**Hand-over after the customer visit: spraying drone**

The customer makes farm sprayers and their components, and sells through dealers. Contractors ask its dealers for a machine that treats wet or steep fields where a tractor can't go. It wants a battery-powered multirotor drone that sprays liquid, 20,000 a year.

**Work**
- Tank of 100 litres; payload 100 kg.
- 25 L/min in total from two spray points at least 1.6 m apart.
- 6 minutes in the air from a full tank, emptied on the way, on 80% of the battery.
- The pilot must see how much liquid is left.

**Battery (given)**
- The customer's 52 V, 41 Ah pack: 14.7 kg, body 320 x 168 x 288 mm, guide ribs 361.4 mm over the sides and 43.4 mm wide.
- It goes in from above without tools. Its contacts carry 500 A.

**Size and mass**
- Ready to spray: within 3.6 x 3.6 m and 1.1 m high.
- Folded for a pickup: within 1.25 x 1.4 m, by one person without tools.
- At most 85 kg with battery and empty tank.

**Loads and safety**
- Pull-ups of 1.5 g and landings of 2 g, both with a full tank.
- If one motor stops, it must still come down under control.
- The rotors must not start while anything that folds in the lift structure is unlocked.

**Surroundings**
- Pesticide, liquid fertiliser, dust, and a hose-down every evening.
- Dealers do the repairs. They want to change a crashed rotor support as a tested unit, and a failed motor controller in the field.

**Cost**
A mid-priced professional machine. Tooling is welcome where it lowers the piece price, but nothing exotic.

**Shop**
The customer and its regular suppliers cover sheet and tube work, welding, machining, most kinds of casting, forging, plastics and rubber, heat treatment, coating and electronics assembly. They buy motors, composites, sensors and standard parts.

## Design

**Getting 185 kg off the ground**

1. **Four pairs of rotors.** The limits add up to 85 + 100 = 185 kg.
   - Eight rotors on one flat circle could be only 1,054 mm across inside 3.6 m: 7.0 m² of disc on eight folding arms.
   - Four single rotors can't survive a stopped motor.
   - Four arms with two motors back to back take 1,575 mm propellers, give 7.8 m² and leave a live rotor at each corner. The lower rotor works in the upper one's wash, so I count each pair as one disc.

2. **The battery contacts set the mass.**
   - At 175 kg each pair lifts 429 N. Ideal power is 429^1.5 / √(2 x 1.225 x 1.95) = 4.1 kW a pair. At 64% overall efficiency that makes 25.4 kW, or 490 A.
   - At 185 kg it would be 532 A, over the contacts' 500 A. I therefore aim for 75 kg empty and keep 185 kg for the structure.

3. **Direct-drive motors.** With 85% efficiency in motor and controller, hover takes 2.7 kW / 220 rad/s = 12.3 N m at 2,100 rpm. The 155 x 16 mm outrunner gives 16 N m rated and 26 peak, so no reducer is needed. Two 6003 bearings carry each shaft. The propeller bolts to the bell, so drive torque bypasses the shaft.

4. **Solid folding blades.** A blade of about 0.43 kg, centred 0.32 m out, pulls 0.43 x 0.32 x 220² = 6.7 kN. The PA6-GF30 root is 40 x 14 mm with a 12.3 mm eye: 6,700 / 388 = 17 MPa, or 27 at the 2,620 rpm needed when a partner stops. The eye's notch, fatigue and creep in damp nylon have to be worked out, then spin-tested. Moulded in one shot, 14 mm would leave voids, so a skin is moulded over a core.

**Arms that fold but mustn't open in flight**

5. **Carbon tube, 54 x 2 mm.** A 1.5 g pull-up puts 185 x 9.81 x 1.5 / 4 = 680 N on each arm. The worst thin section is on the front stub, 751 mm from the motors: 511 N m / 4,096 mm³ = 125 MPa. The rear stub has antenna holes top and bottom, in its most stressed fibres, 790 mm from the motors. A 2 mm wall would see 537 N m / 4,096 mm³ = 131 MPa there, before the holes' notch effect. Its 5 mm root wall therefore runs 170 mm, past the holes: 537 N m / 8,645 mm³ = 62 MPa. The wire slots are in the tube's sides, near the neutral axis.

6. **A latch past dead centre.** A screwed collar takes several turns and can be left half done. Here forged 6061-T6 hinge halves butt together, with a 10 mm pivot on one side and an adjustable M5 stud and handle on the other.
   - The handle's nose goes 1.2 mm past the stud's line, and a nylon catch hooks over its tip.
   - A reed switch reports each shut handle. The flight board needs all four before it starts the rotors.
   - The pull-up gives 394 N m at the fold. If the joint bears only at its top rib, the stud pulls 40 mm below it and the pivot's lower lug 60 mm below, with nearly equal force: 394 / 0.103 = 3.8 kN, or 267 MPa in the stud against 450.

7. **Yokes in halves.** Die-cast halves clamp the stubs in two saddles 44 mm apart, and cast pegs locate them. At the rear, the outer saddle takes 680 x 932 / 44 = 14.4 kN. Its two M6 screws see 358 MPa against 450, but the saddle stays shut only if each is preloaded above 7.2 kN, with tightening torsion on top. Stronger screws or wider-set saddles have to be worked out. The stub's wall is 5 mm there. Two 32 x 62 mm extruded beams join the yokes and carry the battery guides.

**Finding room for 100 litres**

8. **An L-shaped tank.** The space under the battery is about 507 x 502 mm. A plain box of 100 L there would be 393 mm high and reach down to 105 mm above ground, leaving no room for pumps. So a belly lies under the battery and a tower stands behind it. Rotation moulding in HDPE gives this shape an even 3.2 mm wall.
   - The tower rises to 780 mm. At 740 the tank would hold only about 98 L to the brim; the last 40 mm add 0.097 x 40 = 3.9 L. The rear blade tips pass about 35 mm above its top and just outside it.
   - The filler cap is 182 mm across, which leaves 3.2 mm of PP outside its thread at the grip scallops. At 180 mm it would be 2.2.

9. **Weighing the liquid.** The tank rests only on four 100 kg load cells in rubber boots. The liquid's centre lies nearer the rear pair, so at 2 g each rear cell sees about 110 x 9.81 x 2 x 0.61 / 2 = 660 N. Their reading goes by radio to a bought remote control, packed with each machine, whose screen shows the pilot the litres left.

10. **Pumps and booms.**
    - Magnetic-drive pumps need no shaft seal in the chemical. A 40 mm impeller at 9,000 rpm has a tip speed of 18.8 m/s, good for roughly 180 kPa at no flow.
    - The booms put the atomizers 2 x (354.6 + 620 cos 25°) = 1,833 mm apart. Index plungers lock them open and folded.

**Landing with a full tank**

11. **Bent skids.** At 2 g a front foot takes about 1,030 N (57% on the front pair, an estimate), 97 mm from its tee. On the 34.925 x 2 mm tube that gives 1,030 x 97 / 1,611 + 1,030 / 207 = 67 MPa. A rear foot takes less, about 780 N, but stands 250 mm from its socket's mouth. If the crossbar gave no help, the tube there would see 780 x 250 / 1,611 + 780 / 207 = 125 MPa. Hardened 6061 yields at 240.
    - A 78 mm bend stretches the outside by 34.925 / 156 = 22%, too much for T6. The tube is bent soft, solution treated, set true, aged and then drilled.
    - The rear crossbar sees 660 N x 139 mm / 1,037 mm³ = 88 MPa.

**Heat and cables**

12. **Controllers on the arms.** Two supply wires per motor cross the fold instead of three phase leads, and the fins lie in the downwash. The supply wires, AWG6, carry 61 A each, or 65 if the machine weighs 82 kg. Grommets hold them in the tubes, with slack at the fold. Silicone seals close round the wires at each controller box. Pump, valve and atomizer cables follow the tank's underside, and each boom's hose and cable loop behind the leg.

**Making 20,000 a year**

- *Die-cast A380:* yokes, motor mounts, bases, bells, controller housings, leg fittings and boom joints. They need draft and even walls; bearing seats and closed tube seats are cut afterwards, while the split ones stay as cast.
- *Forged 6061-T6:* hinge forks, arm sockets and latch handles. The forge has them solution treated and aged, as soft ones would yield under the latch, and their hardness is checked on arrival. Then lugs and slots are milled.
- *Extruded 6063-T6:* side beams and battery guides.
- *Stamped:* propeller clamp plates and copper bus bars.
- *Injection moulded:* blades, covers, nose, caps and pump parts. The large threads are cut afterwards, so no mould needs an unscrewing core.
- *Rubber and sheet:* feet and seals are pressed; gaskets and thermal pads are die cut.
- *Bought:* carbon tubes, motor sets, bearings, pump motors, atomizers, valves, flow meter, load cells, radars, radio, remote control and cameras.

**Assembly and service**

1. Join the lower yokes and side beams; add skids and nose tray.
2. Build, wire and test each arm with its stub, motors and controllers. Lay it on the pegs and close the yokes.
3. Fit the front crossbar, bring the tank in from behind, then fit the rear crossbar and seat clamps.
4. Add booms and hood, then the handed propellers, then the battery.

A controller board comes out after its four lid screws and its leads. Changing an arm means taking off the hood to unplug it and lifting an upper yoke, which also frees its neighbour. A rear arm's harness must be drawn out through the side beam as well. Sharing a yoke keeps the clamp light; whether it suits the dealers is still to be asked.

**Check against the brief**

| Target | Verdict |
|---|---|
| 100 L | 98 + 3.9 = 101.9 L to the brim, an estimate; the volume and the gap to the rear blade tips are to be measured |
| 100 kg payload | To be tested; at 82 kg empty, hover needs 12.8 of 16 N m. Liquid fertiliser can weigh 1.3 kg a litre, so 100 kg is then 77 L: a fill limit, and the density for the litres shown, are still to be settled |
| 25 L/min | To be tested, once the pressure lost in hoses, meter and valves is set against the pumps' |
| Spray points 1.6 m apart | Met: 1.83 m |
| 6 minutes | Missed: at 75 kg, 32.8 Ah at a mean 312 A, spraying included, would give 6.3 minutes, but at 82 kg it's about 5.8 |
| Liquid shown | To be tested: load cells weigh it, and the remote control's screen shows it |
| Battery | Fits, 0.3 mm play a side, and goes in from above under two hand-turned latches. Its current is missed: at 75 kg the rotors would take 490 A of 500, and spraying nearly all of the rest, but at 82 kg the rotors alone take about 520 |
| Open size | Met: about 3.2 m square, 1.0 m high at a rear blade tip |
| Folded size | About 1.11 x 1.27 m, to be confirmed |
| Folding by one person, no tools | To be tested; every lock is worked by hand |
| 85 kg | About 82 kg, against an aim of 75; to be weighed |
| 1.5 g pull-up | Missed: a stud pull of 3.8 kN opens the fold joint, which is preloaded to about 2.6. The yoke screws lack preload, and the tubes' 125 MPa awaits the supplier's limit. By the hover sum the rotors would draw 520 x 1.5^1.5 = 955 A; unless the customer confirms that its contacts bear such a peak, they must be stronger |
| 2 g landing | Skid at most 125 and crossbar 88 MPa against 240; joints and the tank's load-cell pockets to be tested |
| One motor stopped | To be tested. With a full tank and 82 kg empty its partner would need 3,030 rpm, close to the no-load 3,120, so the machine would sink. The flight board therefore eases this pair and the opposite one to 75% and raises the others to 125%: 3,030 x √0.75 = 2,620 rpm. That motor then gives 12.8 x 2 x 0.75 = 19.2 N m, above its rated 16; its heat and the contacts' extra current are to be tested |
| No start unlocked | Missed: the switches sense each handle, but not whether its catch has hooked. Each catch needs its own switch, in series with the handle's. Where it sits, at a hook whose tip gives only about 5 mm, and how its lead enters the stub have to be worked out, then tested |
| Chemicals, hose-down | Controller and spray boxes sealed, nose drained, boards coated; to be tested. The open motors' circlips and wave springs are plain spring steel and must become stainless |
| Dealer repairs | Arms and controllers can be changed; the time for an arm, with its shared yoke and harness, is to be tested |
| Cost | Not costed; a priced parts list is due before release |

**Weak spots**

- The pieces come to about 78 kg and the wire to about 4, so 82 kg in all. Hover then draws about 520 A, over the contacts' rating, and flight time falls to about 5.8 minutes. The propellers must grow to 1,700 mm: 520 x 1,575 / 1,700 = 482 A. That takes longer arms, 3.5 m over all; their loads, the folded size, and the current with the added weight and spraying are still to be checked.
- At 185 kg the stud pull in hover, 2.5 kN, nearly equals the latch's estimated 2.6 kN preload. In a pull-up the joint can gap below, so it needs a fatigue test. The preload must rise until the joint stays shut at 1.5 g; stud size and handle force have to be worked out.
- The latch catches and yoke pegs need endurance tests.

**No full tank in the air yet**

The catch switches, the higher latch preload, the firmer yoke clamps, the stainless motor springs and circlips, the remote control and the larger propellers with their longer arms aren't in the model that follows. All hold up the machine's release, the propellers unless the scales show 75 kg or less.

design.py (build123d, millimetres) builds the pieces and their assembly, and ends with product, the parts list, where each made piece names the folder of its shop programs. Its other words: bodies: what moves as one, the first standing still; joins: how the copies of a body hold; joints: a tree, each at 0 in the pose drawn; flexible: thin and springy; stops: copies that meet at the end of a range; order: each copy with the way it comes from, and how far; show: about six seconds of the product at work; limbs: a latch, tab or flap that bends as part of its piece; carries: the load of its use; yearly: how many are made in a year; spec: the ratings, loads, sizes and flows of such a product; drives: what moves each axis; tools: tool points with their payload; balances: it walks, flies, swims or balances; harnesses: wires and cables with their ends, holds and runs, cut to length. Part 1 of 5:

FILE: design.py
"""Coaxial agricultural multirotor with a 100 litre spray system. x: its right, y: forward, z: up."""

import functools
import math
from collections import namedtuple

from build123d import *


Drilled = namedtuple("Drilled", "at along d depth tap thread sink ream fine", defaults=(0, 0, 0, False, 0))
PITCH = {3: 0.5, 4: 0.7, 5: 0.8, 6: 1.0, 8: 1.25, 10: 1.5}
CLEAR = {3: 3.4, 4: 4.5, 5: 5.5, 6: 6.6, 8: 9}
LEAD_IN = 0.8
UP, DOWN, SIDES = (0, 0, 1), (0, 0, -1), (1, -1)
PX, NX, PY, NY = (1, 0, 0), (-1, 0, 0), (0, 1, 0), (0, -1, 0)


def cos(a):
    return math.cos(math.radians(a))


def sin(a):
    return math.sin(math.radians(a))


def tan(a):
    return math.tan(math.radians(a))


def polar(r, count, first=0):
    return [(r * cos(first + k * 360 / count), r * sin(first + k * 360 / count)) for k in range(count)]


def four(x, y):
    return [(x, y), (-x, y), (-x, -y), (x, -y)]


def both(half):
    """An outline from its right half."""
    return [*half, *((-p[0], *p[1:]) for p in reversed(half) if p[0])]


def tapped(at, along, m, thread, depth=None, fine=0):
    pitch = fine or PITCH[m]
    return Drilled(at, along, round(m - pitch, 1), depth or thread + 3 * pitch, m, thread, fine=fine)


# Motor: z = 0 on its mount, z away from the arm
MOTOR_D, BASE_D, BASE_H = 176, 164, 12
STATOR_D, STATOR_H, STATOR_BORE, STATOR_Z = 155, 16, 110, 22
MAGNET_RING_D, MAGNET_RING_Z, BELL_Z, BELL_RIM, COVER_Z, HUB_Z = 170, 14, 48, 53, 70, 75
SPIGOT_D = 165  # the bell's spigot in the magnet ring
SHAFT_D, SHAFT_SEAT, SHAFT_HEAD, SHAFT_HEAD_H, SHAFT_END = 17, 21, 25, 3, 1
BEARING_D, BEARING_SEAT, BEARING_H, BEARING_Z = 35, 35.03, 10, (4, 34)  # two sealed 6003 in G7 seats: the lower is bonded, the upper floats
WAVE_SPRING, WAVE_ROOM, WAVE_FREE = (28, 34.5, 0.4), 2, 2.6  # it preloads the floating ring
INNER_SPACER = (SHAFT_D + 0.1, 21, BEARING_Z[1] - BEARING_Z[0] - BEARING_H)
PILOT_HOLE, PILOT_D, PILOT_TOP = 14, 13.97, HUB_Z + 4  # the shaft's end centres the propeller
STATOR_KEY, KEY_FLOOR = 6, STATOR_Z + 8
GROOVE_D, GROOVE_W = 16.2, 1.1  # DIN 471 groove for a 17 mm shaft
BASE_FLOOR, BASE_SCREWS = 4, polar(42, 4, 45)
LEAD_PORT, LEAD_Z = 37, 39  # where the phase leads leave the stator
COVER_STEPS = [(MOTOR_D, 59), (MOTOR_D - 5.4, 64.5), (MOTOR_D - 10.8, COVER_Z)]  # diameter and top of the grid's two rings, and of its lid
SPOKES, HUB_SCREWS, COVER_SCREWS = 8, polar(20, 4, 45), polar(58, 4, 22.5)
BASE_HOLES = [Drilled((x, y, BASE_FLOOR), DOWN, CLEAR[5], BASE_FLOOR + 1) for x, y in BASE_SCREWS]
BELL_HOLES = [*(tapped((x, y, HUB_Z), DOWN, 5, 13) for x, y in HUB_SCREWS), *(tapped((x, y, COVER_Z - 2), DOWN, 3, 8) for x, y in COVER_SCREWS)]

# Propeller
PROP_D, BLADE_PIVOT, CLAMP_T, ROOT_T, ROOT_W, WASHER_T, SLEEVE_D = 1575, 55, 4.76, 14, 40, 1.5, 12
FRICTION_WASHER = (SLEEVE_D + 0.3, 32, WASHER_T)
DISC_SPRING, SPRING_FREE, SPRING_ROOM = (12.2, 25, 0.7), 1.6, 1.2  # DIN 2093 C 25: 490 N on the friction washers
SLEEVE_L = ROOT_T + 2 * WASHER_T + SPRING_ROOM  # the nut draws both plates tight on the sleeve
BLADE_BOLT_L, BLADE_SHANK = 40, 26
CLAMP_PLATE = both([(0, -33, 30), (BLADE_PIVOT + 17, -14, 13), (BLADE_PIVOT + 17, 14, 13), (0, 33, 30)])
BLADE_Z = HUB_Z + CLAMP_T + WASHER_T + ROOT_T / 2
BLADE_L = PROP_D / 2 - BLADE_PIVOT
# Distance from the pivot, leading edge, chord, thickness, pitch angle, rise
BLADE_ROWS = [(30, 17, 36, 13, 0, 0), (60, 19.5, 42, 13, 1, 0), (95, 24, 58, 12, 10, 0), (135, 32, 92, 11, 17, 1), (190, 36, 102, 10, 17, 3), (235, 35.2, 99, 9.5, 15.6, 5),
              (280, 34, 94, 9, 14, 7), (390, 30, 80, 7.6, 11, 12), (500, 25, 66, 6.2, 9, 18), (600, 20, 53, 4.8, 8, 24), (680, 15, 42, 3.6, 7, 29), (BLADE_L, 2, 22, 2.4, 6, 32)]
# Chord and thickness of the core at the first nine of these, and the rows at which pips centre it in the second mould
CORE_ROWS, CORE_PIPS, CORE_T, SKIN_T = [(29, 5.2), (33, 5.2), (44, 5.2), (68, 5), (72, 4.5), (68, 4.2), (62, 3.8), (48, 3), (34, 2.2)], (3, 6, 8), 5.6, 3
GATE_SCAR = 0.1  # what stays of the core's gate inside the skin

# Arm
ARM_D, ARM_BORE, ARM_L, BOND_D, BOND_START = 54, 50, 580, 54.2, 12  # ARM_L: from the fold to the rotors
FORK_L, SOCKET_L, END_RING_L = 80, 72, 14
FOLD_PIVOT, FOLD_PIN, BUSH_D, HEEL = 46, 10, 12, 14.2  # hinge pieces: z along the arm, x toward the pivot
SOCKET_LUGS, FORK_LUGS, LUG_REACH, LUG_CUTTER = (15, 25), (26, 36), 12, 9.525
STUD_PIN, HANDLE_PIN, HANDLE_NOSE = (-49, 20), (-47.2, -40), (-49, -20)  # x, z; the nose lies 1.2 past the stud's line
LATCH_W, LATCH_GAP, LATCH_LUG, CROSS_PIN_D, CROSS_PIN_HOLE, NOSE_R, EYE_R = 24, 10, -61, 12.7, 12.8, 5, 11
STUD_L, STUD_M, STUD_THREAD = math.dist(STUD_PIN, HANDLE_PIN), 5, (-2, 10)  # each thread from its pin's axis
STUD_FINE = 0.5  # the stud's ends are M5 x 0.8 and M5 x 0.5: one turn tightens the latch by 0.3
KEY_AT, KEY_PIN, KEY_HOLE, FOLD_MOUTH = 50, (4, 8), 4.1, 51.5  # a pin clocks each tube in its hinge half; the mouths are bevelled for the harness
HANDLE_TIP, HOOK_T, HOOK_W, HOOK_BARB, HOOK_TOP, HOOK_BEND = (-45, -108), 1.4, 20, 2.5, -55, 12  # the safety catch hooks over the handle's tip
HOOK_Z, COLLAR_D = HANDLE_TIP[1] - 0.6, 59
LOCK_MAGNET, LOCK_AT, SENSOR_L = (5, 4), (-31.6, -70), 24  # a reed switch in the stub senses the shut handle
SENSOR_Z = LOCK_AT[1] - 8  # the magnet's pole faces one blade of the reed, clear of the dead zone at its middle
FORK_HOLES = [Drilled((FOLD_PIVOT, FORK_LUGS[1], 0), NY, FOLD_PIN, 2 * FORK_LUGS[1] + 2, ream=True), Drilled((32.1, 0, -KEY_AT), NX, KEY_HOLE, 7)]
SOCKET_HOLES = [Drilled((FOLD_PIVOT, SOCKET_LUGS[1], 0), NY, BUSH_D, 2 * SOCKET_LUGS[1] + 2, ream=True), Drilled((STUD_PIN[0], LATCH_W / 2, STUD_PIN[1]), NY, CROSS_PIN_HOLE, LATCH_W + 1),
                Drilled((32.1, 0, KEY_AT), NX, KEY_HOLE, 7)]
HANDLE_HOLES = [Drilled((*HANDLE_PIN, LATCH_W / 2), DOWN, CROSS_PIN_HOLE, LATCH_W + 1), Drilled((*LOCK_AT, 0), NX, LOCK_MAGNET[0] + 0.1, LOCK_MAGNET[1] + 0.2)]
HANDLE_SLOT = (-55, LATCH_GAP)  # floor and width
HANDLE_DRAFT = 1.2
PIVOT_PIN_L, PIVOT_HEAD = 2 * FORK_LUGS[1], (16, 3.5)
PIVOT_PIN_HOLES = [tapped((0, 0, -PIVOT_PIN_L), UP, 6, 13)]

# Motor mount: z along the rotors, the arm toward -x
MOUNT_W, MOUNT_H, MOUNT_FLAT, MOUNT_WALL, MOTOR_LEAN = 116, 96, 68, 2.2, 5
NECK = Plane((-56, 0, 0), x_dir=(sin(MOTOR_LEAN), 0, cos(MOTOR_LEAN)), z_dir=(-cos(MOTOR_LEAN), 0, sin(MOTOR_LEAN)))
NECK_D, NECK_L, NECK_FLOOR, NECK_BOLT, NECK_PAD, LEAD_WINDOW = 61, 48, -16, 28, 31, 45.5
MOUNT_HOLES = [*(tapped((x, y, s * MOUNT_H / 2), (0, 0, -s), 5, 13) for x, y in BASE_SCREWS for s in SIDES),
               Drilled(NECK.from_local_coords((NECK_PAD, 0, NECK_BOLT)), -NECK.x_dir, CLEAR[5], 2 * NECK_PAD + 1)]

# Sealed boxes: two like seals lie between case and lid, and close round what passes through their seam
SEAL_T, SEAL_SQUEEZE, GLAND_L = 1.2, 0.3, 6  # as fitted, and squeezed by 20%
SEAL_WASHER = (3, 6, 0.8)  # under each screw of a lid

# Speed controller: x along the arm, z away from the tube
ESC_AT, ESC_L, ESC_W, ESC_BACK, ESC_FLOOR, ESC_BOARD_Z, ESC_SEAM, ESC_TOP = 400, 146, 88, 31, 33, 35.5, 40.7, 59
ESC_RIM, ESC_LID_RIM = ESC_SEAM - SEAL_T, ESC_SEAM + SEAL_T
ESC_BOARD, BOARD_T = (116, 80), 1.6
THERMAL_PAD, PAD_X, PAD_T, PAD_GAP = (42, 72), 21, 1.5, 1.2  # ceramic-filled, 3 W/m K, squeezed 20% between the bridges and a cast pedestal
ESC_SCREWS, ESC_BOLTS = four(52, 31), four(63, 34)
TERMINAL_X, SUPPLY_Y, PHASE_PITCH, POWER_WIRE, SIGNAL_CABLE = 50, 10, 14, 7.2, 3.6
ESC_PORTS = [*(((ESC_L / 2, k * PHASE_PITCH), PX, POWER_WIRE) for k in (1, 0, -1)), *(((-ESC_L / 2, k * SUPPLY_Y), NX, POWER_WIRE if k else SIGNAL_CABLE) for k in (1, 0, -1))]
GUARD_SEAT, GUARD_TOP, GUARD_SCREW, GUARD_HORN = 42.8, 61, (52, 16), -126
ESC_HOLES = [*(tapped((x, y, ESC_BOARD_Z), DOWN, 3, 8) for x, y in ESC_SCREWS),
             *(Drilled((x, y, ESC_FLOOR), DOWN, CLEAR[4], ESC_FLOOR) if y > 0 else tapped((x, y, 0.5), UP, 4, 13) for x, y in ESC_BOLTS),
             *(tapped((s * GUARD_SCREW[0], -s * GUARD_SEAT, GUARD_SCREW[1]), (0, s, 0), 3, 7) for s in SIDES)]
GROMMET_T, GROMMET_AT = 10, 225
BUTT_BORE, BUTT_L, PEG_AT, PEG_D, NIP = 44, {"front": 75, "rear": 170}, 30, 10, 0.05  # a stub's root has a thick wall; each yoke half nips it and holds it by a peg
TUBE_GROMMET, ROOT_GROMMET = (18.6, ARM_BORE + 0.8, GROMMET_T), (19.2, BUTT_BORE + 0.8, GROMMET_T)
LINK_AT, LINK_L = 150, 130  # the link antennas, from the root and from the axis of the rear stubs
LAMP_L, WIRE_SLOT = 55, (290, 308, 24)  # slot in the tube under the lamp collar: from, to, width
LINER_T = 1.2

# Airframe. The arm tubes lie in the deck's plane, which is pitched nose down on the ground.
DECK = Pos(0, 60, 698) * Rot(-2.4, 0, 0)
MOTOR_XY, ROOT_X = 824, 195
HEADING = {"front": 42, "rear": 48}
ROOT_Y = {end: MOTOR_XY - (MOTOR_XY - ROOT_X) * tan(h) for end, h in HEADING.items()}
STUB_L = {end: (MOTOR_XY - ROOT_X) / cos(h) - ARM_L for end, h in HEADING.items()}
YOKE = {"front": DECK * Pos(0, ROOT_Y["front"]), "rear": DECK * Rot(0, 0, 180) * Pos(0, ROOT_Y["rear"])}
YOKE_H, YOKE_WALL, YOKE_SLIT, YOKE_BACK, YOKE_BAR, YOKE_SIDE, LIMB_W, LIMB_L = 36, 3, 0.25, -100, -62, 246, 86, 70
SADDLES, SADDLE_BOLT, BAR_BOLT = (8, 52), 35, (40, -81)
TIE_T, TIE_FROM, TIE_ANGLE = 4, (4.5, -39), 30  # a rib ties the outboard end of each inner saddle to the side wall
BEAM_X, BEAM_W, BEAM_H, BEAM_FLANGE, BEAM_END = 200, 32, 62, 7, -64
BEAM_SCREWS = [(x, y - 82) for x, y in four(8, 8)]  # four M5 in each flange, at each end
BEAM_L, BAY_Y = ROOT_Y["front"] + ROOT_Y["rear"] + 2 * BEAM_END, (ROOT_Y["front"] - ROOT_Y["rear"]) / 2
CABLE_WINDOW = (128, -63, 58, 56)  # in the lower front yoke: x, y, width, depth
TRAY_EARS, HOOD_SCREW, RADIO_SCREW = [(168, -88), (168, -42)], (112, -82), (75, -81)  # on the front yoke
GUIDE_L, GUIDE_SCREWS = 160, [(-10, 14), (10, -14)]
BEAM_HOLES = [*(tapped((x, s * BEAM_H / 2, e * (BEAM_L / 2 - BEAM_END + y)), (0, -s, 0), 5, BEAM_FLANGE + 2) for s in SIDES for e in SIDES for x, y in BEAM_SCREWS),
              tapped((0, BEAM_H / 2, 0), NY, 5, BEAM_FLANGE + 2), *(tapped((-BEAM_W / 2, z, y), PX, 4, 9) for y, z in GUIDE_SCREWS)]
BATTERY_W, BATTERY_D, BATTERY_Z, LEDGE_T = 320, 168, (-188, 100), 8
GUIDE_T, GUIDE_W, GUIDE_PLAY = 3, 44, 0.3  # the battery's ribs run in the guides with this play a side
GUIDE_HOLES = [Drilled((-GUIDE_T, -y, z), PX, CLEAR[4], GUIDE_T + 1, sink=9) for y, z in GUIDE_SCREWS]
SOCKET_Y, SOCKET_TOP, SOCKET_PIN = 133, -124, 40
CATCH_Z, CATCH_T, CATCH_HUB, CATCH_SLEEVE, CATCH_RING = LEDGE_T + 0.6, 4, 14.6, (5.3, 8, 17), (8, 3)  # the O-ring is squeezed 20% and keeps the latch as set

# Nose, in the deck's frame
NOSE_WALL, NOSE_RIM, NOSE_TOP, CHIN_Z, TRAY_Z, TRAY_BACK = 2.5, -YOKE_H, 84, -84, -160, 161
HOOD_FACETS = [((0, 410, NOSE_RIM), (0, 1, 0.14)), ((0, 403, 14), (0, 1, 0.4)), ((76, 410, NOSE_RIM), (0.6, 0.8, 0.22)), ((206, 0, NOSE_RIM), (1, 0, 0.04)),
               ((203, 0, 48), (0.27, 0, 1)), ((64, 366, NOSE_TOP - 4), (0.46, 0.6, 0.65)), ((0, 0, NOSE_TOP), UP), ((0, 240, NOSE_TOP), (0, -0.2, 1)), ((0, 160, YOKE_H), (0, -1, 0.04))]
CHIN_FACETS = [((0, 410, NOSE_RIM), (0, 1, -0.2)), ((76, 410, NOSE_RIM), (0.6, 0.8, -0.55)), ((198, 318, NOSE_RIM), (0.72, -0.69, -0.3)), ((0, 0, CHIN_Z), DOWN), ((0, 266, 0), NY)]
BOX_FACETS = [((158, 0, NOSE_RIM), (1, 0, -0.02)), ((0, TRAY_BACK, NOSE_RIM), (0, -1, -0.02)), ((0, 280, NOSE_RIM), (0, 1, -0.02)), ((0, 0, TRAY_Z), DOWN)]
RADAR_Y, RADAR_D, RADAR_H, POD, POD_TOP = 308, 118, 196, (170, 206), 94
RADAR_SCREWS = [(x, RADAR_Y + y) for x, y in polar(42, 3, 90)]
CHIN_SCREWS, TRAY_RIB, DRAINS = [(-92, 352), (92, 352)], 119, both([(110, 262)])
PANEL, PANEL_T = Plane(HOOD_FACETS[0][0], x_dir=NX, z_dir=HOOD_FACETS[0][1]), 1
PANEL_PLAN, PANEL_SCREWS = both([(71, 1, 3), (45, 48, 3)]), both([(58, 9), (39, 40)])
HOOD_HOLES = [Drilled(PANEL.from_local_coords(p), -PANEL.z_dir, CLEAR[3], 4) for p in PANEL_SCREWS]
POWER_BOARD, POWER_T, POWER_AT, POWER_SCREWS = (292, 86), 3, (0, 228, -146), [*four(140, 37), *four(46, 37)]
FLIGHT_BOARD, FLIGHT_AT, FLIGHT_SCREWS = (110, 64), (0, 352, -72), four(50, 27)
BUS_X, BUS_Y, BUS_W, BUS_T, POST_Y, POST_D = 20, 206, 32, 4.76, 176, 20  # each bar runs from a post of the socket to the middle of its land
BUS_LAND, BUS_BOLTS = 35, four(8, 9)
LAND_BOLTS = both([(BUS_X + x, BUS_Y + y) for x, y in BUS_BOLTS])
CONE_WASHER = {5: (5.3, 11, 1.2), 8: (8.4, 18, 2)}  # DIN 6796, pressed flat
RADIO_SIZE, PAYLOAD_EXIT, PAYLOAD_CABLE = (130, 25), (-130, 306), 7.5
CAMERA_Y, CAMERA_SCREW, SOCKET_SCREW = 304, 20, (38, -132)
SOCKET_SEAT = TRAY_BACK + 0.02 * (NOSE_RIM - SOCKET_SCREW[1] + 3) + NOSE_WALL
TRAY_HOLES = [Drilled((s * x, TRAY_BACK, z), PY, d, 6) for s in SIDES for x, z, d in ((BUS_X, POWER_AT[2] + POWER_T, POST_D + 0.5), (*SOCKET_SCREW, CLEAR[4]))]

# Landing gear
LEG_D, LEG_WALL, LEG_SEAT, BAR_D, BAR_WALL, BAR_SEAT = 34.925, 2, 35.1, 28.575, 2, 28.7
LEG_BEND = 78  # the tightest bend that the soft tube bears
SKID_X, SKID_LEAN, SKID_LOW, SKID_HUMP, SKID_RAMP = 366, 0.24, 23.5, 44, 24
CROSSBAR = {"front": (322, 374), "rear": (-246, 306)}  # y, z
LEG_RAKE = {"front": -0.11, "rear": 0.62}  # y for each mm of height
LEG_GAP, LEG_SOCKET_L, LEG_BOLTS, LEG_SOCKET_D, FLANGE_T, FLANGE_SCREWS = 17, 100, (55, 85), 44, 5, four(16, 29)
TEE_SCREWS, TEE_L, TEE_FLOOR, TEE_BOLT, TEE_PAD, TEE_BOSS = four(20, 24.5), 64, 25, 48, 17.7, 17
CAP_BOSS, SEAT_X = {"front": 13, "rear": 30}, {"front": 125, "rear": 90}
BUMPER_Z, BUMPER_D, BUMPER_L = 215, 45, 50


def on_skid(y, z):
    return Vector(SKID_X - SKID_LEAN * z, y, z)


LEG_WAY = {end: Vector(-SKID_LEAN, rake, 1).normalized() for end, rake in LEG_RAKE.items()}
TEE_AT = {end: on_skid(*spot) for end, spot in CROSSBAR.items()}
UNDERSIDE = Plane(DECK).offset(-YOKE_H)
LEG_TOP = {end: TEE_AT[end] + way * ((UNDERSIDE.origin - TEE_AT[end]).dot(UNDERSIDE.z_dir) / way.dot(UNDERSIDE.z_dir)) for end, way in LEG_WAY.items()}
LEG_TILT = {end: way.get_angle(UNDERSIDE.z_dir) for end, way in LEG_WAY.items()}
SKID_PLANE = Plane(on_skid(0, SKID_LOW), x_dir=PY, z_dir=(1, 0, SKID_LEAN))
LEG_BOLT_WAY = {end: UNDERSIDE.z_dir.cross(way).normalized() for end, way in LEG_WAY.items()}
BAR_HALF = {end: at.X - TEE_FLOOR for end, at in TEE_AT.items()}
TEE_HOLES = [*(tapped((x, y, TEE_BOSS), DOWN, 5, 24) for x, y in TEE_SCREWS), Drilled((0, TEE_PAD, TEE_BOLT), NY, CLEAR[5], 2 * TEE_PAD + 1)]

# Tank: a tower behind the battery, a belly under it, and a sump
CELL_T, CELL_PLATE, SEAT_SCREWS = 16, 12, four(21, 20)  # CELL_T: from the tank's wall to the crossbar
TINE, TINE_L, BOOT_T, BOOT_FLANGE = (36, 24), 26, 3, 1.5  # the tank rests on the load cells' tines, and has 2.5 free at each end
TANK_POCKET, POCKET_L = (46, 31), 32
SCOOP, SCOOP_AT, ROOF_GROOVES, TANK_ROOF = (60, 42), (91, 226), (-120, 0, 120), 498
LEVELS = (396, 435, 476, 556, 659)  # a tick for each 10 litres from 50 to 90
TANK_WALL, TANK_TOP, TANK_BACK, SUMP_BACK = 3.2, 780, -300, -85
BELLY_FRONT, BELLY_BACK = CROSSBAR["front"][0] - BAR_D / 2 - CELL_T, CROSSBAR["rear"][0] + BAR_D / 2 + CELL_T
FILLER_Y, FILLER_D, FILLER_TOP, OUTLET_Z, UNION_D = -175, 172, 808, 130, 36
FILLER_PITCH, UNION_PITCH = 4, 2  # cut on the lathe, as no mould here unscrews its core
TANK_NECK, NECK_RING_H, NECK_THREAD, CAP_THREAD, OUTLET_HOLE = 160, 23, 15, 18, 25
METER = Plane((0, -236, 389), x_dir=PX, z_dir=(0, -cos(27), -sin(27)))
SPRAY_BOX = Plane((0, 267, 252), x_dir=NX, z_dir=(0, cos(32), -sin(32)))
TOWER = [((0, TANK_BACK, 0), NY), ((152, TANK_BACK, 0), (0.74, -0.67, 0)), ((236, 0, 0), PX), ((159, -100, 0), (0.743, 0.669, 0)), ((0, -11, 0), PY), ((0, 0, TANK_TOP), UP),
         ((0, TANK_BACK, 354), (0, -0.2, -1))]
BELLY = [((0, BELLY_BACK, 0), NY), ((0, BELLY_FRONT, 0), PY), ((251, 0, 0), PX), ((251, 0, 375), (1, 0, 0.25)), ((0, 0, TANK_ROOF), UP), ((0, BELLY_FRONT, 445), (0, 1, 0.9)),
         ((248, -175, 300), (0.62, -0.66, -0.42)), ((135, 0, 172), (0.38, 0, -1)), ((0, 0, 172), DOWN), ((0, 20, 172), (0, 0.16, -1)), (tuple(SPRAY_BOX.origin), tuple(SPRAY_BOX.z_dir))]
SUMP = [((0, SUMP_BACK, 0), NY), ((62, 0, 102), (1, 0, -1)), ((0, 20, 102), (0, 1, -0.7)), ((0, 0, 102), DOWN), ((0, 0, 250), UP)]
METER_RECESS = [(tuple(METER.origin), tuple(-METER.z_dir)), ((138, TANK_BACK, 0), (1, 0.3, 0)), ((0, -380, 0), NY), ((0, 0, 250), DOWN)]
HOSE_CHANNEL = [((0, -175, 0), PY), ((38, -175, 0), (1, 0.3, 0)), ((0, -300, 0), NY), ((0, 0, 100), DOWN), ((0, 0, 420), UP)]
FRONT_CHANNEL = [((0, BELLY_FRONT - 14, 0), NY), ((50, BELLY_FRONT - 14, 0), (1, -1, 0)), ((0, 400, 0), PY), ((0, BELLY_FRONT - 14, 312), (0, -1, -1)), ((0, 0, 600), UP)]
PUMP_Y, PUMP_Z, PUMP_LUG, METER_SCREW, BOX_SCREW = -140, 90, (82, 152), 20, 80
LOOM_D, CABLE_CLIPS = 12, [Plane((-154, BELLY_FRONT, 322), x_dir=NX, z_dir=PY), Plane((34, BELLY_FRONT - 14, 355), x_dir=NX, z_dir=PY)]
LOOM_CLIPS = [*(Plane((s * 132, 140, 172 + 0.16 * 120), x_dir=(-s, 0, 0), z_dir=(0, 0.16, -1)) for s in SIDES),
              *(Plane((s * 168, -50, 172 + 0.38 * 33), x_dir=(-s, 0, -0.38), z_dir=(s * 0.38, 0, -1)) for s in SIDES)]
SEATS = [Plane((s * SEAT_X[end], y, CROSSBAR[end][1]), x_dir=x, z_dir=way) for end, y, x, way in (("front", BELLY_FRONT, NX, PY), ("rear", BELLY_BACK, PX, NY)) for s in SIDES]
# Where the threaded inserts sit, each with the way out of the wall
INSERTS = [*(Plane((s * PUMP_LUG[0], SUMP_BACK, PUMP_LUG[1]), z_dir=NY) for s in SIDES),
           *(Plane(face.from_local_coords((s * x, s * y)), z_dir=face.z_dir) for face, x, y in ((METER, 0, METER_SCREW), (SPRAY_BOX, BOX_SCREW, 0)) for s in SIDES), *LOOM_CLIPS, *CABLE_CLIPS]
INSERT_D, INSERT_HEAD, OUTLET_L, VALVE_AT = 14, 20, 14, 200
SADDLE_W, SADDLE_T, SADDLE_GAP, SADDLE_SCREW, SADDLE_X = 14, 1.5, 0.3, 21, -35.5
GASKET_T, SQUEEZE = 1.6, 0.2  # a gasket as fitted, and what each face presses in
UNION_GASKET = (28, UNION_D - 0.4, GASKET_T + 2 * SQUEEZE)
SPONGE_T, SPONGE_SQUEEZE = 2.8, 0.6  # the same for the cap's closed-cell sponge ring, which is sprung in behind the thread
CAP_GASKET = (FILLER_D - 14, FILLER_D + 0.8, SPONGE_T + 2 * SPONGE_SQUEEZE)
INLET_END = PUMP_Y - SUMP_BACK + OUTLET_L + GASKET_T
TANK_HOLES = [*(Drilled(p.origin, -p.z_dir, INSERT_D, 6, sink=INSERT_HEAD) for p in INSERTS), Drilled((0, SUMP_BACK, OUTLET_Z), PY, OUTLET_HOLE, 6)]
CAP_D, CAP_SKIRT, CAP_WALL, KNOB_H, PLUG_D, VENTS, TETHER = 182, 23, 2.5, 28, 34, [(60 * cos(a), 60 * sin(a)) for a in (50, 100, 150)], 52

# Pumps: z outward from the middle of the manifold
SPIGOT_END, VOLUTE_FRONT, VOLUTE_MID, VOLUTE_END, VOLUTE_BORE, PUMP_END = 35, 52, 60, 74, 45, 138
DELIVERY, DELIVERY_TOP, UNION_L, STRAINER_Z = 12, 42, 16, (-37, 62)
TAIL_D, UNION_COLLAR = 29, (29.1, 33.4, 3.5)  # a collar welded on each tail of the manifold keeps its swivel nut
STRAINER_FOOT = 10  # the strainer and its post each come out between the drain and the ground
UNION_THREAD, VOLUTE_PITCH, VOLUTE_THREAD, DRAIN_DEPTH = 14, 1.5, 12, 12  # threads with their run-outs
ELBOW_M, ELBOW_STUD, IMPELLER_Z = 12, 12, (57, 64)
VOLUTE_HOLES = [tapped((DELIVERY, DELIVERY_TOP, VOLUTE_MID), NY, ELBOW_M, ELBOW_STUD + 3, fine=VOLUTE_PITCH)]
SPRAY_CASE, SPRAY_BOARD, SPRAY_SCREWS, SPRAY_BOARD_Z, SPRAY_SEAM, SPRAY_TOP = (140, 66), (130, 56), four(60, 23), 9, 19.5, 32
SPRAY_SOCKETS, LOOM_SOCKET_D, LOOM_SOCKET_Y, SOCKET_MOUTH = {"J1": 45, "J2": -45, "J3": -15, "J4": 15}, 14, -20, -37
SPRAY_PORTS = [((x, -SPRAY_CASE[1] / 2), NY, LOOM_SOCKET_D) for x in SPRAY_SOCKETS.values()]

# Boom: x outward from its pivot
BOOM_PIVOT, BOOM_SWEEP, BOOM_L, BOOM_D, BOOM_BORE, BOOM_TUBE = 62, 25, 620, 25, 22, (38, 445)  # BOOM_PIVOT: from the leg's axis
FORK_DISC, FORK_DISC_T, CHEEKS, KNUCKLE_LUGS, KNUCKLE_FLANGE, KNUCKLE_L, BOOM_SEAT = 80, 4, (17.6, 23), (11, 16), 30, 86, 25.2
BOOM_GROMMET = (13.5, BOOM_BORE + 0.6, 8)
FORK_REACH, CHEEK_FLOOR, LUG_FLOOR = BOOM_PIVOT - CAP_BOSS["rear"], 16.5, 14
BOOM_FOLD, INDEX_R, INDEX_A, INDEX_PIN, INDEX_THREAD = 112, 15, 30, 4, 15  # an index plunger behind the pivot locks the boom open and folded
INDEX_AT = (-INDEX_R * cos(INDEX_A), FORK_REACH - INDEX_R * sin(INDEX_A))
KNUCKLE_HOLES = [Drilled((0, KNUCKLE_LUGS[1], 0), NY, 6.2, 2 * KNUCKLE_LUGS[1] + 1),
                 *(Drilled((-INDEX_R * cos(a), s * KNUCKLE_LUGS[1], -INDEX_R * sin(a)), (0, -s, 0), INDEX_PIN + 0.1, 6) for s in SIDES for a in (INDEX_A - BOOM_SWEEP, INDEX_A - BOOM_SWEEP + BOOM_FOLD))]
HEAD_SIDE = [(412, -18, 8), (456, -18), (484, -7), (566, -3), (594, -22), (652, -22, 8), (652, 6), (600, 28, 60), (522, 44, 60), (480, 42, 30), (450, 18), (412, 18, 8)]
HEAD_RIBS = (6, 15, 24)  # saddles bonded on the tube, from its end
HEAD_HALF, HEAD_WALL, HEAD_SCREWS, VALVE_X, NOZZLE_TOP, DISC_Z, DISC_D = 19, 2.2, [(480, 27), (552, 9), (592, 14)], 508, -22, -70, 88

ARMS = {"front right": ("front", 1), "front left": ("front", -1), "rear right": ("rear", 1), "rear left": ("rear", -1)}
CANT = {"front": 2, "rear": 4}
AZIMUTH = {"front right": (-49, -9), "front left": (-34, -50), "rear right": (-79, -49), "rear left": (-33, 1)}  # of the upper and the lower propeller
FOLD, HANDLE_LIFT, STUD_SWING, BLADE_FOLD = 140, 32, 175, 124
STOWED = {"front": -9, "rear": 14}  # folded blades lie along their arm, turned this far from the side that it folds to

# Sockets and their pins
POWER_PINS, ESC_PINS, RADAR_PINS = ["GND", "VBAT"], ["MOTOR_H", "MOTOR_L", "BACKUP", "GND"], ["VRADAR", "GND", "AUX_H", "AUX_L"]
CAMERA_PINS, RADIO_PINS = ["VCAMERA", *RADAR_PINS[1:], "VIDEO", "GND"], ["VRADIO", "GND", "UPLINK", "DOWNLINK", "VIDEO", "GND"]
FLIGHT_PINS = ["+12V_A", "+12V_B", "MOTOR_H", "AUX_H", "BACKUP", "VRADAR", "GND", "GND", "MOTOR_L", "AUX_L", "LOCKS", "GND"]
PAYLOAD_PINS = ["VPAY", "VPAY", "VPAY", "AUX_H", "GND", "GND", "GND", "AUX_L"]
FRONT_LOOM_PINS = ["VSMALL", "GND", "FRONT_R_P", "GND", "FRONT_L_P", "FLOOD", "+3V3", "FRONT_R_N", "+3V3", "FRONT_L_N"]
OUTLETS, OUTLET_PITCH, SIGNAL_Y, PAYLOAD_PLUG, FLIGHT_PLUG = {"front": (82, -22), "rear": (120, -22)}, 18, 0, (-112, 20), (22, 20)
FLIGHT_SOCKETS = {"J1": (-30, -24), "J2": (-6, -24), "J3": (11, -24), "J4": (28, -24)}


# Features. Each works on the part that is being built.


def outline(points, r=0):
    """A sketch through (x, y) or (x, y, corner radius)."""
    with BuildSketch() as sketch:
        area = sum(p[0] * q[1] - q[0] * p[1] for p, q in zip(points, [*points[1:], points[0]]))
        Polygon(*[p[:2] for p in (points if area > 0 else points[::-1])], align=None)
        for p in points:
            if radius := p[2] if len(p) > 2 else r:
                fillet(sketch.vertices().sort_by_distance((p[0], p[1], 0))[0], radius)
    return sketch.sketch.face()


def rect(w, h, r=0, x=0, y=0):
    return outline([(x + u, y + v) for u, v in four(w / 2, h / 2)], r)


def disc(d, x=0, y=0):
    return Face(Wire.make_circle(d / 2, Plane((x, y, 0))))


def slot(a, b, w):
    with BuildSketch() as sketch:
        SlotCenterPoint(((a[0] + b[0]) / 2, (a[1] + b[1]) / 2), b, w)
    return sketch.sketch.face()


def around(shape, count, first=0):
    return [shape.rotate(Axis.Z, first + k * 360 / count) for k in range(count)]


def prism(sketch, z0, z1, draft=0, edge=0, at=Plane.XY):
    """The sketch at z0, drawn out to z1; it narrows by the draft, and its far edge is rounded."""
    solid = Solid.extrude_taper(sketch, (0, 0, abs(z1 - z0)), draft) if draft else Solid.extrude(sketch, (0, 0, abs(z1 - z0)))
    if edge:
        solid = solid.fillet(edge, solid.faces().sort_by(Axis.Z)[-1].edges())
    return at * (Pos(0, 0, z0) * (solid if z1 > z0 else solid.mirror(Plane.XY)))


def pad(sketches, z0, z1, draft=0, edge=0, at=Plane.XY, mode=Mode.ADD):
    add([prism(s, z0, z1, draft, edge, at) for s in (sketches if isinstance(sketches, list) else [sketches])], mode=mode)


def pocket(sketches, z0, z1, draft=0, edge=0, at=Plane.XY):
    pad(sketches, z0, z1, draft, edge, at, Mode.SUBTRACT)


def spun(profile, at=Plane.XY):
    """A solid of revolution about z from (r, z) or (r, z, corner radius)."""
    return at * Solid.revolve(Plane.XZ * outline(profile), 360, Axis.Z).rotate(Axis.Z, 11)


def turn(profile, at=Plane.XY, mode=Mode.ADD):
    add(spun(profile, at), mode=mode)


def band(inner, outer, z0, z1):
    """The profile of a plain ring, by its diameters."""
    return [(inner / 2, z0), (outer / 2, z0), (outer / 2, z1), (inner / 2, z1)]


def blend(rows, at=Plane.XY):
    """A ruled loft through (sketch, z)."""
    return at * Solid.make_loft([Pos(0, 0, z) * s.outer_wire() for s, z in rows], ruled=True)


def faceted(facets, inset=0, r=0):
    """A convex body, symmetric in x, from (point, outward normal) of its right half's facets."""
    solid = Solid.make_box(3000, 3000, 3000, Plane((-1500, -1500, -1500)))
    for p, n in facets:
        for s in SIDES if n[0] else (1,):
            solid = solid.split(Plane((s * p[0], p[1], p[2]), z_dir=(s * n[0], n[1], n[2])).offset(-inset), Keep.BOTTOM)
    return solid.fillet(r - inset, solid.edges()) if r > inset else solid


def inset(sketch, by):
    return Face(sketch.outer_wire().offset_2d(-by))


def under(plane):
    """All that lies on the back of a plane."""
    return Solid.make_box(2400, 2400, 1200, Plane(plane.from_local_coords((-1200, -1200, -1200)), plane.x_dir, plane.z_dir))


def lugs(sketches, y0, y1, parting=0, draft=2):
    """A pair of lugs from sketches in x and z. They stand y0 to y1 off the middle at the parting, and thin by the draft away from it."""
    side = [prism(s, 1 - y0, -1 - y1, at=Plane.XZ) for s in sketches]
    lean = 0.4 * (y1 - y0)
    reach = lean / tan(draft)
    wedge = outline([(y0, parting), (y0 + lean, parting - reach), (y1 - lean, parting - reach), (y1, parting), (y1 - lean, parting + reach), (y0 + lean, parting + reach)])
    lug = (side[0].fuse(*side[1:]) if side[1:] else side[0]).intersect(prism(wedge, -200, 200, at=Plane.YZ)).solid()
    return [lug] if y0 < 0 else [lug, lug.mirror(Plane.XZ)]


def gate_land(x, y=0):
    """A small flat on a rim, where the gate is cut off."""
    add(under(Plane((x, y, 0), z_dir=(-x, -y, 0))), mode=Mode.SUBTRACT)


def lead_in(d, mouth, way=-1, at=Plane.XY):
    """The chamfer of a bore that runs from its mouth this way along z."""
    pocket(disc(d + 2 * LEAD_IN), mouth, mouth + way * 3 * LEAD_IN, 45, at=at)


def spigot_lead_in(d, end, way):
    turn([(d / 2 - LEAD_IN, end), (d / 2 + 0.1, end), (d / 2 + 0.1, end + way * (LEAD_IN + 0.1))], mode=Mode.SUBTRACT)


def drill(holes):
    """Drilled, tapped, reamed and countersunk holes, with the drill's point."""
    cutters = []
    for h in holes:
        r, mouth = h.d / 2, (h.tap or h.d) / 2
        side = [(h.sink / 2, -1), (h.sink / 2, 0), (mouth, h.sink / 2 - mouth)] if h.sink else [(mouth, -1)]
        side += [(mouth, h.thread), (r, h.thread)] if h.tap else []
        cutters.append(spun([(0, -1), *side, (r, h.depth), (0, h.depth + r / tan(59))], Plane(h.at, z_dir=h.along)))
    add(cutters, mode=Mode.SUBTRACT)


# Standard parts


def make_ring(inner, outer, high):
    with BuildPart() as ring:
        turn(band(inner, outer, 0, high))
    return ring.part


def make_o_ring(bore, cord):
    with BuildPart() as ring:
        Torus((bore + cord) / 2, cord / 2)
    return ring.part


def hexagon(flats):
    return outline(polar(flats / 2 / cos(30), 6))


@functools.cache
def make_screw(kind, m, length):
    """ISO 4762 cap, ISO 7380 button and ISO 10642 countersunk screws, and pan-head tapping screws."""
    r, tip = m / 2, 0.12 * m
    cap = {3: 5.5, 4: 7, 5: 8.5, 6: 10, 8: 13}.get(m, 0) / 2
    dome = {3: 5.7, 4: 7.6, 5: 9.5, 6: 10.5, 8: 14}.get(m, 1.9 * m) / 2
    head = {
        "cap": [(r, 0), (cap, 0), (cap, 0.9 * m), (0.9 * cap, m), (0, m)],
        "button": [(r, 0), (dome, 0), (dome, 0.08 * m), (0.9 * dome, 0.22 * m), (0.42 * dome, 0.55 * m), (0, 0.55 * m)],
        "sunk": [(r, -0.62 * m), (1.12 * m, 0), (0, 0)],
        "tapping": [(r, 0), (dome, 0), (dome, 0.48 * m), (0.65 * dome, 0.83 * m), (0, 0.83 * m)],
    }[kind]
    point = [(0.1 * m, -length), (r, 0.8 * m - length)] if kind == "tapping" else [(r - tip, -length), (r, tip - length)]
    with BuildPart() as screw:
        turn([(0, -length), *point, *head])
        pocket(hexagon((0.8 if kind == "cap" else 0.6) * m), head[-1][1], head[-1][1] - 0.4 * m)
    return screw.part


@functools.cache
def make_lock_nut(m):
    flats, body, high = {3: (5.5, 2.4, 3.9), 5: (8, 4.7, 6.2), 6: (10, 5.2, 7), 8: (13, 6.8, 9.2)}[m]
    with BuildPart() as nut:
        pad(hexagon(flats), 0, body)
        pad(disc(0.94 * flats), body, high, 20)
        pocket(disc(m), 0, high)
    return nut.part


def make_pin(d, length):
    with BuildPart() as pin:
        pad(disc(d), 0, length)
        chamfer(pin.edges().filter_by(GeomType.CIRCLE), 0.4)
    return pin.part


def make_bearing_ring(outer):
    r, seat = (11.42, BEARING_D / 2) if outer else (11.4, SHAFT_D / 2)
    with BuildPart() as ring:
        turn([(seat, 0), (r, 0), (r, 3), (r - 1, 3), (r - 1, BEARING_H - 3), (r, BEARING_H - 3), (r, BEARING_H), (seat, BEARING_H)])
    return ring.part


def make_disc_spring():
    """At its free height."""
    inner, outer, thick = DISC_SPRING
    with BuildPart() as spring:
        turn([(outer / 2, 0), (outer / 2, thick), (inner / 2, SPRING_FREE), (inner / 2, SPRING_FREE - thick)])
    return spring.part


def make_wave_spring():
    """Four waves, at their free height."""
    inner, outer, thick = WAVE_SPRING
    wave = [(x, (WAVE_FREE - thick) * (1 - k % 2)) for k, x in enumerate((-17.5, -11, 0, 11, 17.5))]
    with BuildPart() as spring:
        pad(outline([*wave, *((x, z + thick) for x, z in reversed(wave))]), -outer, outer, at=Plane.XZ)
        turn(band(inner, outer, -1, WAVE_FREE + 1), mode=Mode.INTERSECT)
    return spring.part


def make_plunger_body():
    with BuildPart() as body:
        turn([(0, -INDEX_THREAD), (3.4, -INDEX_THREAD), (4, 0.6 - INDEX_THREAD), (4, 0), (0, 0)])
        pad(hexagon(10), 0, 5)
        pocket(disc(INDEX_PIN + 0.06), -INDEX_THREAD, 5)
    return body.part


def make_plunger():
    r, tip = INDEX_PIN / 2, -INDEX_THREAD - INDEX_PIN
    with BuildPart() as plunger:
        turn([(0, tip), (r - 0.3, tip), (r, tip + 0.3), (r, 5.3), (5.6, 5.3), (5.4, 11, 4), (9, 15, 1.5), (9, 18.5, 2), (4, 22.3, 4), (0, 22.3)])
    return plunger.part


def make_thin_nut():
    with BuildPart() as nut:
        pad(hexagon(13), 0, 4)
        pocket(disc(8), 0, 4)
    return nut.part


# Motor and propeller


def base_vents():
    return around(prism(rect(10, 7, 0, BASE_D / 2 - 2), -1, 7, 3), 36, 5)


def make_motor_base(raw=False):
    """Four lugs under it enter the corners of the mount, and a notch in its seat takes the stator's key."""
    r, seat, top, floor = BASE_D / 2, STATOR_BORE / 2, BEARING_Z[1] + BEARING_H, BEARING_Z[1] - WAVE_ROOM
    corner = (MOUNT_W + MOUNT_FLAT) / 2 * cos(45) - MOUNT_WALL - 0.5
    with BuildPart() as base:
        turn([(17.2, 0), (r, 0), (r - 0.4, BASE_H), (r - 2.4, BASE_H), (r - 2.9, 2, 1), (seat + 3, 2, 1), (seat + 2.3, STATOR_Z), (seat + 0.7, STATOR_Z), (seat + 0.3, STATOR_Z + STATOR_H),
              (seat - 2, STATOR_Z + STATOR_H), (seat - 3, BASE_FLOOR, 1), (22, BASE_FLOOR, 1.5), (21, top), (17.2, top), (16.7, floor + 0.4), (15.5, floor + 0.4),
              (15, 24), (15.5, BEARING_Z[0] + BEARING_H - 0.4), (16.6, BEARING_Z[0] + BEARING_H - 0.4)])
        pad([rect(33, 3.5, 0, s * 36.5) for s in SIDES], BASE_FLOOR, 22, 2)
        add(base_vents(), mode=Mode.SUBTRACT)
        pocket([slot((-9, s * LEAD_PORT), (9, s * LEAD_PORT), 20) for s in SIDES], 0, BASE_FLOOR)
        pocket(around(rect(9, 20, 3, 65), 12), 0, 2)
        pad(around(rect(4, 10, 1, corner - 2), 4, 45), 0, -3, 10)
        pocket(rect(STATOR_KEY + 0.7, 8, 0, 0, seat - 1), STATOR_Z + STATOR_H, KEY_FLOOR, 2)
        gate_land(r - 0.35)
        if not raw:
            pocket(disc(BEARING_SEAT), 0, BEARING_Z[0] + BEARING_H)
            pocket(disc(BEARING_SEAT), floor, top)
            pocket(disc(BEARING_D + 1), 0, 1, 45)
            pocket(disc(BEARING_D + 1), top, top - 1, 45)
            turn(band(STATOR_BORE - 0.06, STATOR_BORE + 10, STATOR_Z, top), mode=Mode.SUBTRACT)
            spigot_lead_in(STATOR_BORE - 0.06, STATOR_Z + STATOR_H, -1)
            drill(BASE_HOLES)
    return base.part


def make_stator():
    with BuildPart() as stator:
        turn(band(STATOR_BORE, STATOR_D, STATOR_Z, STATOR_Z + STATOR_H))
        pocket(around(rect(5, 2.5, 0, STATOR_D / 2), 36, 5), STATOR_Z, STATOR_Z + STATOR_H)
        pad(around(rect(13, 9.5, 0, 67.5), 36), STATOR_Z - 5, STATOR_Z + STATOR_H + 5)
        pad(rect(22, 33, 2, 0, LEAD_PORT + 11), LEAD_Z, LEAD_Z + 5.5)
        pad(rect(STATOR_KEY, 4, 0, 0, STATOR_BORE / 2), KEY_FLOOR + 0.5, STATOR_Z + STATOR_H)
    return stator.part


def make_magnet_ring():
    with BuildPart() as ring:
        turn(band(SPIGOT_D, MAGNET_RING_D, MAGNET_RING_Z, BELL_Z))
        pad(around(rect(4.6, 9.5, 0, STATOR_D / 2 + 3), 42), STATOR_Z - 1, STATOR_Z + STATOR_H + 1)
    return ring.part


def make_bell(raw=False):
    r, spigot = MAGNET_RING_D / 2, SPIGOT_D / 2
    with BuildPart() as bell:
        pad(around(rect(56, 4, 0, 53), SPOKES, 22.5), BELL_Z, 64, 2)
        turn([(28, 64), (78, BELL_RIM - 0.5), (r, BELL_RIM - 0.5), (r, 66), (28, 66)], mode=Mode.SUBTRACT)
        turn([(spigot - 3, BELL_Z - 3), (spigot + 0.3, BELL_Z - 3), (spigot + 0.5, BELL_Z), (r, BELL_Z), (r - 0.3, BELL_RIM), (spigot - 3.2, BELL_RIM), (spigot - 3.6, BELL_Z)])
        turn([(9.6, BELL_Z), (14, BELL_Z), (14.8, 70), (24.2, 70), (25, BELL_Z), (28, BELL_Z), (27.4, HUB_Z + 0.4), (10.3, HUB_Z + 0.4)])
        pad(around(rect(14, 9.5, 0, 19.5), 4, 45), 70, 60, 3)
        pocket([disc(3.7, x, y) for x, y in HUB_SCREWS], HUB_Z + 0.4, 62, 2)
        gate_land(r - 0.35)
        pad([disc(7.6, x, y) for x, y in COVER_SCREWS], BELL_Z, COVER_Z - 2, 1.5)
        if not raw:
            pocket(disc(60), HUB_Z, HUB_Z + 1)
            pocket(disc(SHAFT_SEAT), BELL_Z, HUB_Z)
            pocket(disc(SHAFT_HEAD + 0.5), HUB_Z - SHAFT_HEAD_H, HUB_Z)
            turn(band(SPIGOT_D - 0.06, MAGNET_RING_D, BELL_Z - 4, BELL_Z), mode=Mode.SUBTRACT)
            spigot_lead_in(SPIGOT_D - 0.06, BELL_Z - 3, 1)
            drill(BELL_HOLES)
    return bell.part


def shaft_profile(stock=0):
    """Both seats are ground: 17 k5, and a press fit in the bell."""
    r, seat, head, shoulder = SHAFT_D / 2 + 0.003 + stock, SHAFT_SEAT / 2 + 0.025 + stock, SHAFT_HEAD / 2, BEARING_Z[1] + BEARING_H
    return [(r - stock - 0.5, SHAFT_END), (r, SHAFT_END + stock + 0.5), (r, shoulder), (seat - stock - 0.5, shoulder), (seat, shoulder + 2 * stock + 1),
            (seat, HUB_Z - SHAFT_HEAD_H), (head, HUB_Z - SHAFT_HEAD_H), (head, HUB_Z - 0.3)]


def make_motor_shaft():
    with BuildPart() as shaft:
        turn([(0, SHAFT_END), *shaft_profile(), (PILOT_D / 2, shaft_profile()[-1][1]), (PILOT_D / 2, PILOT_TOP - 0.5), (PILOT_D / 2 - 0.5, PILOT_TOP), (0, PILOT_TOP)])
        turn(band(GROOVE_D, SHAFT_D + 2, BEARING_Z[0] - GROOVE_W, BEARING_Z[0]), mode=Mode.SUBTRACT)
    return shaft.part


def make_circlip():
    with BuildPart() as clip:
        pad([disc(GROOVE_D + 3.7, 0, 0.5), rect(10, 5, 1.5, 0, -9.3)], 0, 1)
        pocket([disc(GROOVE_D), rect(3.3, 8, 0, 0, -9), disc(1.7, 3.3, -9.6), disc(1.7, -3.3, -9.6)], 0, 1)
    return clip.part


def cover_step(d, top):
    """The room under one ring of the grid."""
    return prism(disc(d + 2 * (top - 2 - BELL_RIM) * tan(2)), BELL_RIM, top - 2, 2, at=Rot(0, 0, 7))


def make_cooling_cover():
    with BuildPart() as cover:
        for d, top in COVER_STEPS:
            reach, thick = 13 if top == COVER_Z else 5.5, 1.3 + (top - BELL_RIM) / 30
            proud = -0.3 if d == MOTOR_D else 0.8
            fin = prism(rect(reach + proud, thick, 0, (d - reach + proud) / 2), top - 2, BELL_RIM, 0.7).intersect(cover_step(d, top)).solid()
            turn(band(57 if top == COVER_Z else d - 4.6, d, top - 2, top))
            add(around(fin, 24))
            pad(around(rect(1.5, 14, 0, d / 2 - 1.2), 4, 45), top - 2, BELL_RIM, 0.7)
        pocket([disc(CLEAR[3], x, y) for x, y in COVER_SCREWS], COVER_Z - 2, COVER_Z)
    return cover.part

def make_blade_bolt():
    """M8, with a plain shank in both plates. Its ribbed neck is pressed into the inner clamp plate, which keeps it from turning with the nut."""
    with BuildPart() as bolt:
        turn([(0, -BLADE_BOLT_L), (3.2, -BLADE_BOLT_L), (4, 1 - BLADE_BOLT_L), (4, -CLAMP_T), (4.14, 0.5 - CLAMP_T), (4.14, 0), (7, 0), (7, 1), (5, 3), (0, 3)])
    return bolt.part


def make_clamp_plate():
    with BuildPart() as plate:
        pad(outline(CLAMP_PLATE), 0, CLAMP_T)
        pocket([disc(PILOT_HOLE), *(disc(CLEAR[5], x, y) for x, y in HUB_SCREWS), *(disc(8.2, s * BLADE_PIVOT) for s in SIDES)], 0, CLAMP_T)
    return plate.part


def blade_plane(row, hand):
    """The plane of one section: its origin on the leading edge, x along the chord, y up."""
    x, lead, _, _, pitch, rise = row
    return Plane((x, hand * lead * cos(pitch), rise + lead * sin(pitch)), x_dir=(0, -hand * cos(pitch), -sin(pitch)), z_dir=(-hand, 0, 0))


def aerofoil(chord, thick, pitch):
    """The neck has no camber, and a blunt trailing edge."""
    spots, camber, edge = (1, 0.8, 0.55, 0.3, 0.12, 0.03), min(0.3, pitch / 20), max(0.5, 2 - pitch / 4)
    half = [5 * thick * (0.2969 * u**0.5 - 0.126 * u - 0.3516 * u**2 + 0.2843 * u**3 - 0.1036 * u**4) for u in spots]
    upper = [Vector(chord * u, (1 + camber) * h + edge * u**2) for u, h in zip(spots, half)]
    lower = [Vector(chord * u, (camber - 1) * h - edge * u**2) for u, h in zip(spots, half)]
    return Wire([Edge.make_spline([*upper, Vector(0, 0), *lower[::-1]], parameters=list(range(13))), Edge.make_line(lower[0], upper[0])])


def blade_root(more=0):
    r = ROOT_W / 2 + more
    return outline([(-r, -r, r - 1), (46 + more / 2, -r - 3, 3), (46 + more / 2, r + 3, 3), (-r, r, r - 1)])


def blade_body(hand):
    with BuildPart() as body:
        for s in SIDES:
            pad(blade_root(), 0, s * ROOT_T / 2, 3)
        add(Solid.make_loft([blade_plane(row, hand) * aerofoil(*row[2:5]) for row in BLADE_ROWS]))
        gate_land(0.4 - ROOT_W / 2)
    return body.part


def blade_eye():
    return [prism(disc(SLEEVE_D + 0.3), s * ROOT_T / 2, 0, 0.6) for s in SIDES]


def core_pips(hand):
    """They stand a little proud of the skin, in dimples of its mould."""
    pips = []
    for row in (BLADE_ROWS[k] for k in CORE_PIPS):
        section, (chord, thick, pitch) = blade_plane(row, hand), row[2:5]
        for share in (0.65, -0.35):
            tip = section.from_local_coords((0.3 * chord, share * thick))
            pip = prism(rect(3, 2.4, 0, tip.X - 4, tip.Y), tip.Z - share * thick / cos(pitch), tip.Z + math.copysign(1.5, share), 5)
            pips.append(pip.split(Plane(tip, z_dir=section.y_dir * share).offset(0.4), Keep.BOTTOM))
    return pips


def make_blade_core(hand, eye=True, scar=0):
    with BuildPart() as core:
        for s in SIDES:
            pad(blade_root(-SKIN_T), 0, s * CORE_T / 2, 3)
            pad(disc(SLEEVE_D + 7), 0, s * ROOT_T / 2, 2)
        add(Solid.make_loft([blade_plane(row, hand) * (Pos(SKIN_T, 0) * aerofoil(*size, row[4])) for row, size in zip(BLADE_ROWS, CORE_ROWS)], ruled=True))
        add(core_pips(hand))
        gate_land(0.4 - scar + SKIN_T - ROOT_W / 2)
        if eye:
            add(blade_eye(), mode=Mode.SUBTRACT)
    return core.part


def make_blade(hand):
    """hand 1 turns anticlockwise seen from above. The skin is moulded over a core of the same nylon, so that the thick blade is solid and free of voids:
    at 2,100 rpm it carries 7 kN at under 20 MPa, and it is stable in twist to 3,000 rpm."""
    with BuildPart() as blade:
        add(blade_body(hand))
        add(make_blade_core(hand, eye=False, scar=GATE_SCAR), mode=Mode.SUBTRACT)
    return blade.part


def make_blade_ccw():
    return make_blade(1)


def make_blade_cw():
    return make_blade(-1)


# Arm


def lug_cuts(faces):
    """The y of the cutter that finishes each lug face, from (y of the face, side on which the air lies)."""
    return [s * (y + air * LUG_CUTTER / 2) for y, air in faces for s in SIDES]


FORK_CUTS, SOCKET_CUTS = lug_cuts([(FORK_LUGS[0], -1), (FORK_LUGS[1], 1)]), lug_cuts([(SOCKET_LUGS[1], 1)])


def hinge_barrel(length):
    """The barrel of a hinge half with its top and bottom ribs, and the side view of its pivot lug."""
    way = math.copysign(1, length)
    pad(rect(68, 68, 28), 0, length, 2.2)
    add([rib.rotate(Axis.Z, 90) for rib in lugs([outline(both([(40, 0), (39, way * 26), (30, length - way * 8)]))], -9, 9)])
    return [disc(22, FOLD_PIVOT), outline([(2, 0), (FOLD_PIVOT + 9.5, 0), (FOLD_PIVOT + 8.5, way * 6), (16, way * 52), (8, way * 52)])]


def hinge_machining(length, cuts, holes, raw):
    pocket(disc(BOND_D - 1.6), length, 0, 1.5)
    if not raw:
        way = math.copysign(1, length)
        pocket(disc(BOND_D), length, way * BOND_START)
        lead_in(BOND_D, length, -way)
        lead_in(FOLD_MOUTH - 2 * LEAD_IN, 0, way)
        pocket([slot((FOLD_PIVOT - LUG_REACH, y), (80, y), LUG_CUTTER) for y in cuts], -LUG_REACH, LUG_REACH)
        drill(holes)


def make_hinge_fork(raw=False):
    """The drafted cheeks of the handle's nose bear in a cradle under the latch lugs."""
    x, seat = HANDLE_NOSE[0], HANDLE_NOSE[1] + NOSE_R - (LATCH_GAP / 2 + 1) * tan(HANDLE_DRAFT)
    cradle = [(x - 6.5, seat - 2), (x - 4.15, seat - 2), (x - 2.15, seat, NOSE_R + 0.2)]
    with BuildPart() as fork:
        add(lugs(hinge_barrel(-FORK_L), FORK_LUGS[0] - 0.6, FORK_LUGS[1] + 0.6))
        pad(outline([(2, 0), (29, 0), (27.5, -37), (15, -51), (8, -51)]), -28, 28, at=Plane.XZ)
        add(lugs([outline([(-25, 0), (LATCH_LUG, 0), (LATCH_LUG + 1, seat - 0.5), *cradle, (-25, seat)])], LATCH_GAP / 2, LATCH_W / 2))
        hinge_machining(-FORK_L, FORK_CUTS, FORK_HOLES, raw)
    return fork.part


def make_arm_socket(raw=False):
    with BuildPart() as socket:
        add(lugs([*hinge_barrel(SOCKET_L), slot((FOLD_PIVOT, 0), (FOLD_PIVOT + HEEL, 0), 6)], SOCKET_LUGS[0], SOCKET_LUGS[1] + 0.6))
        add(lugs([outline([(-25, 0), (LATCH_LUG, 0), (LATCH_LUG + 1, 31, 11), (-28, 46), (-25, 46)])], LATCH_GAP / 2, LATCH_W / 2))
        hinge_machining(SOCKET_L, SOCKET_CUTS, SOCKET_HOLES, raw)
    return socket.part
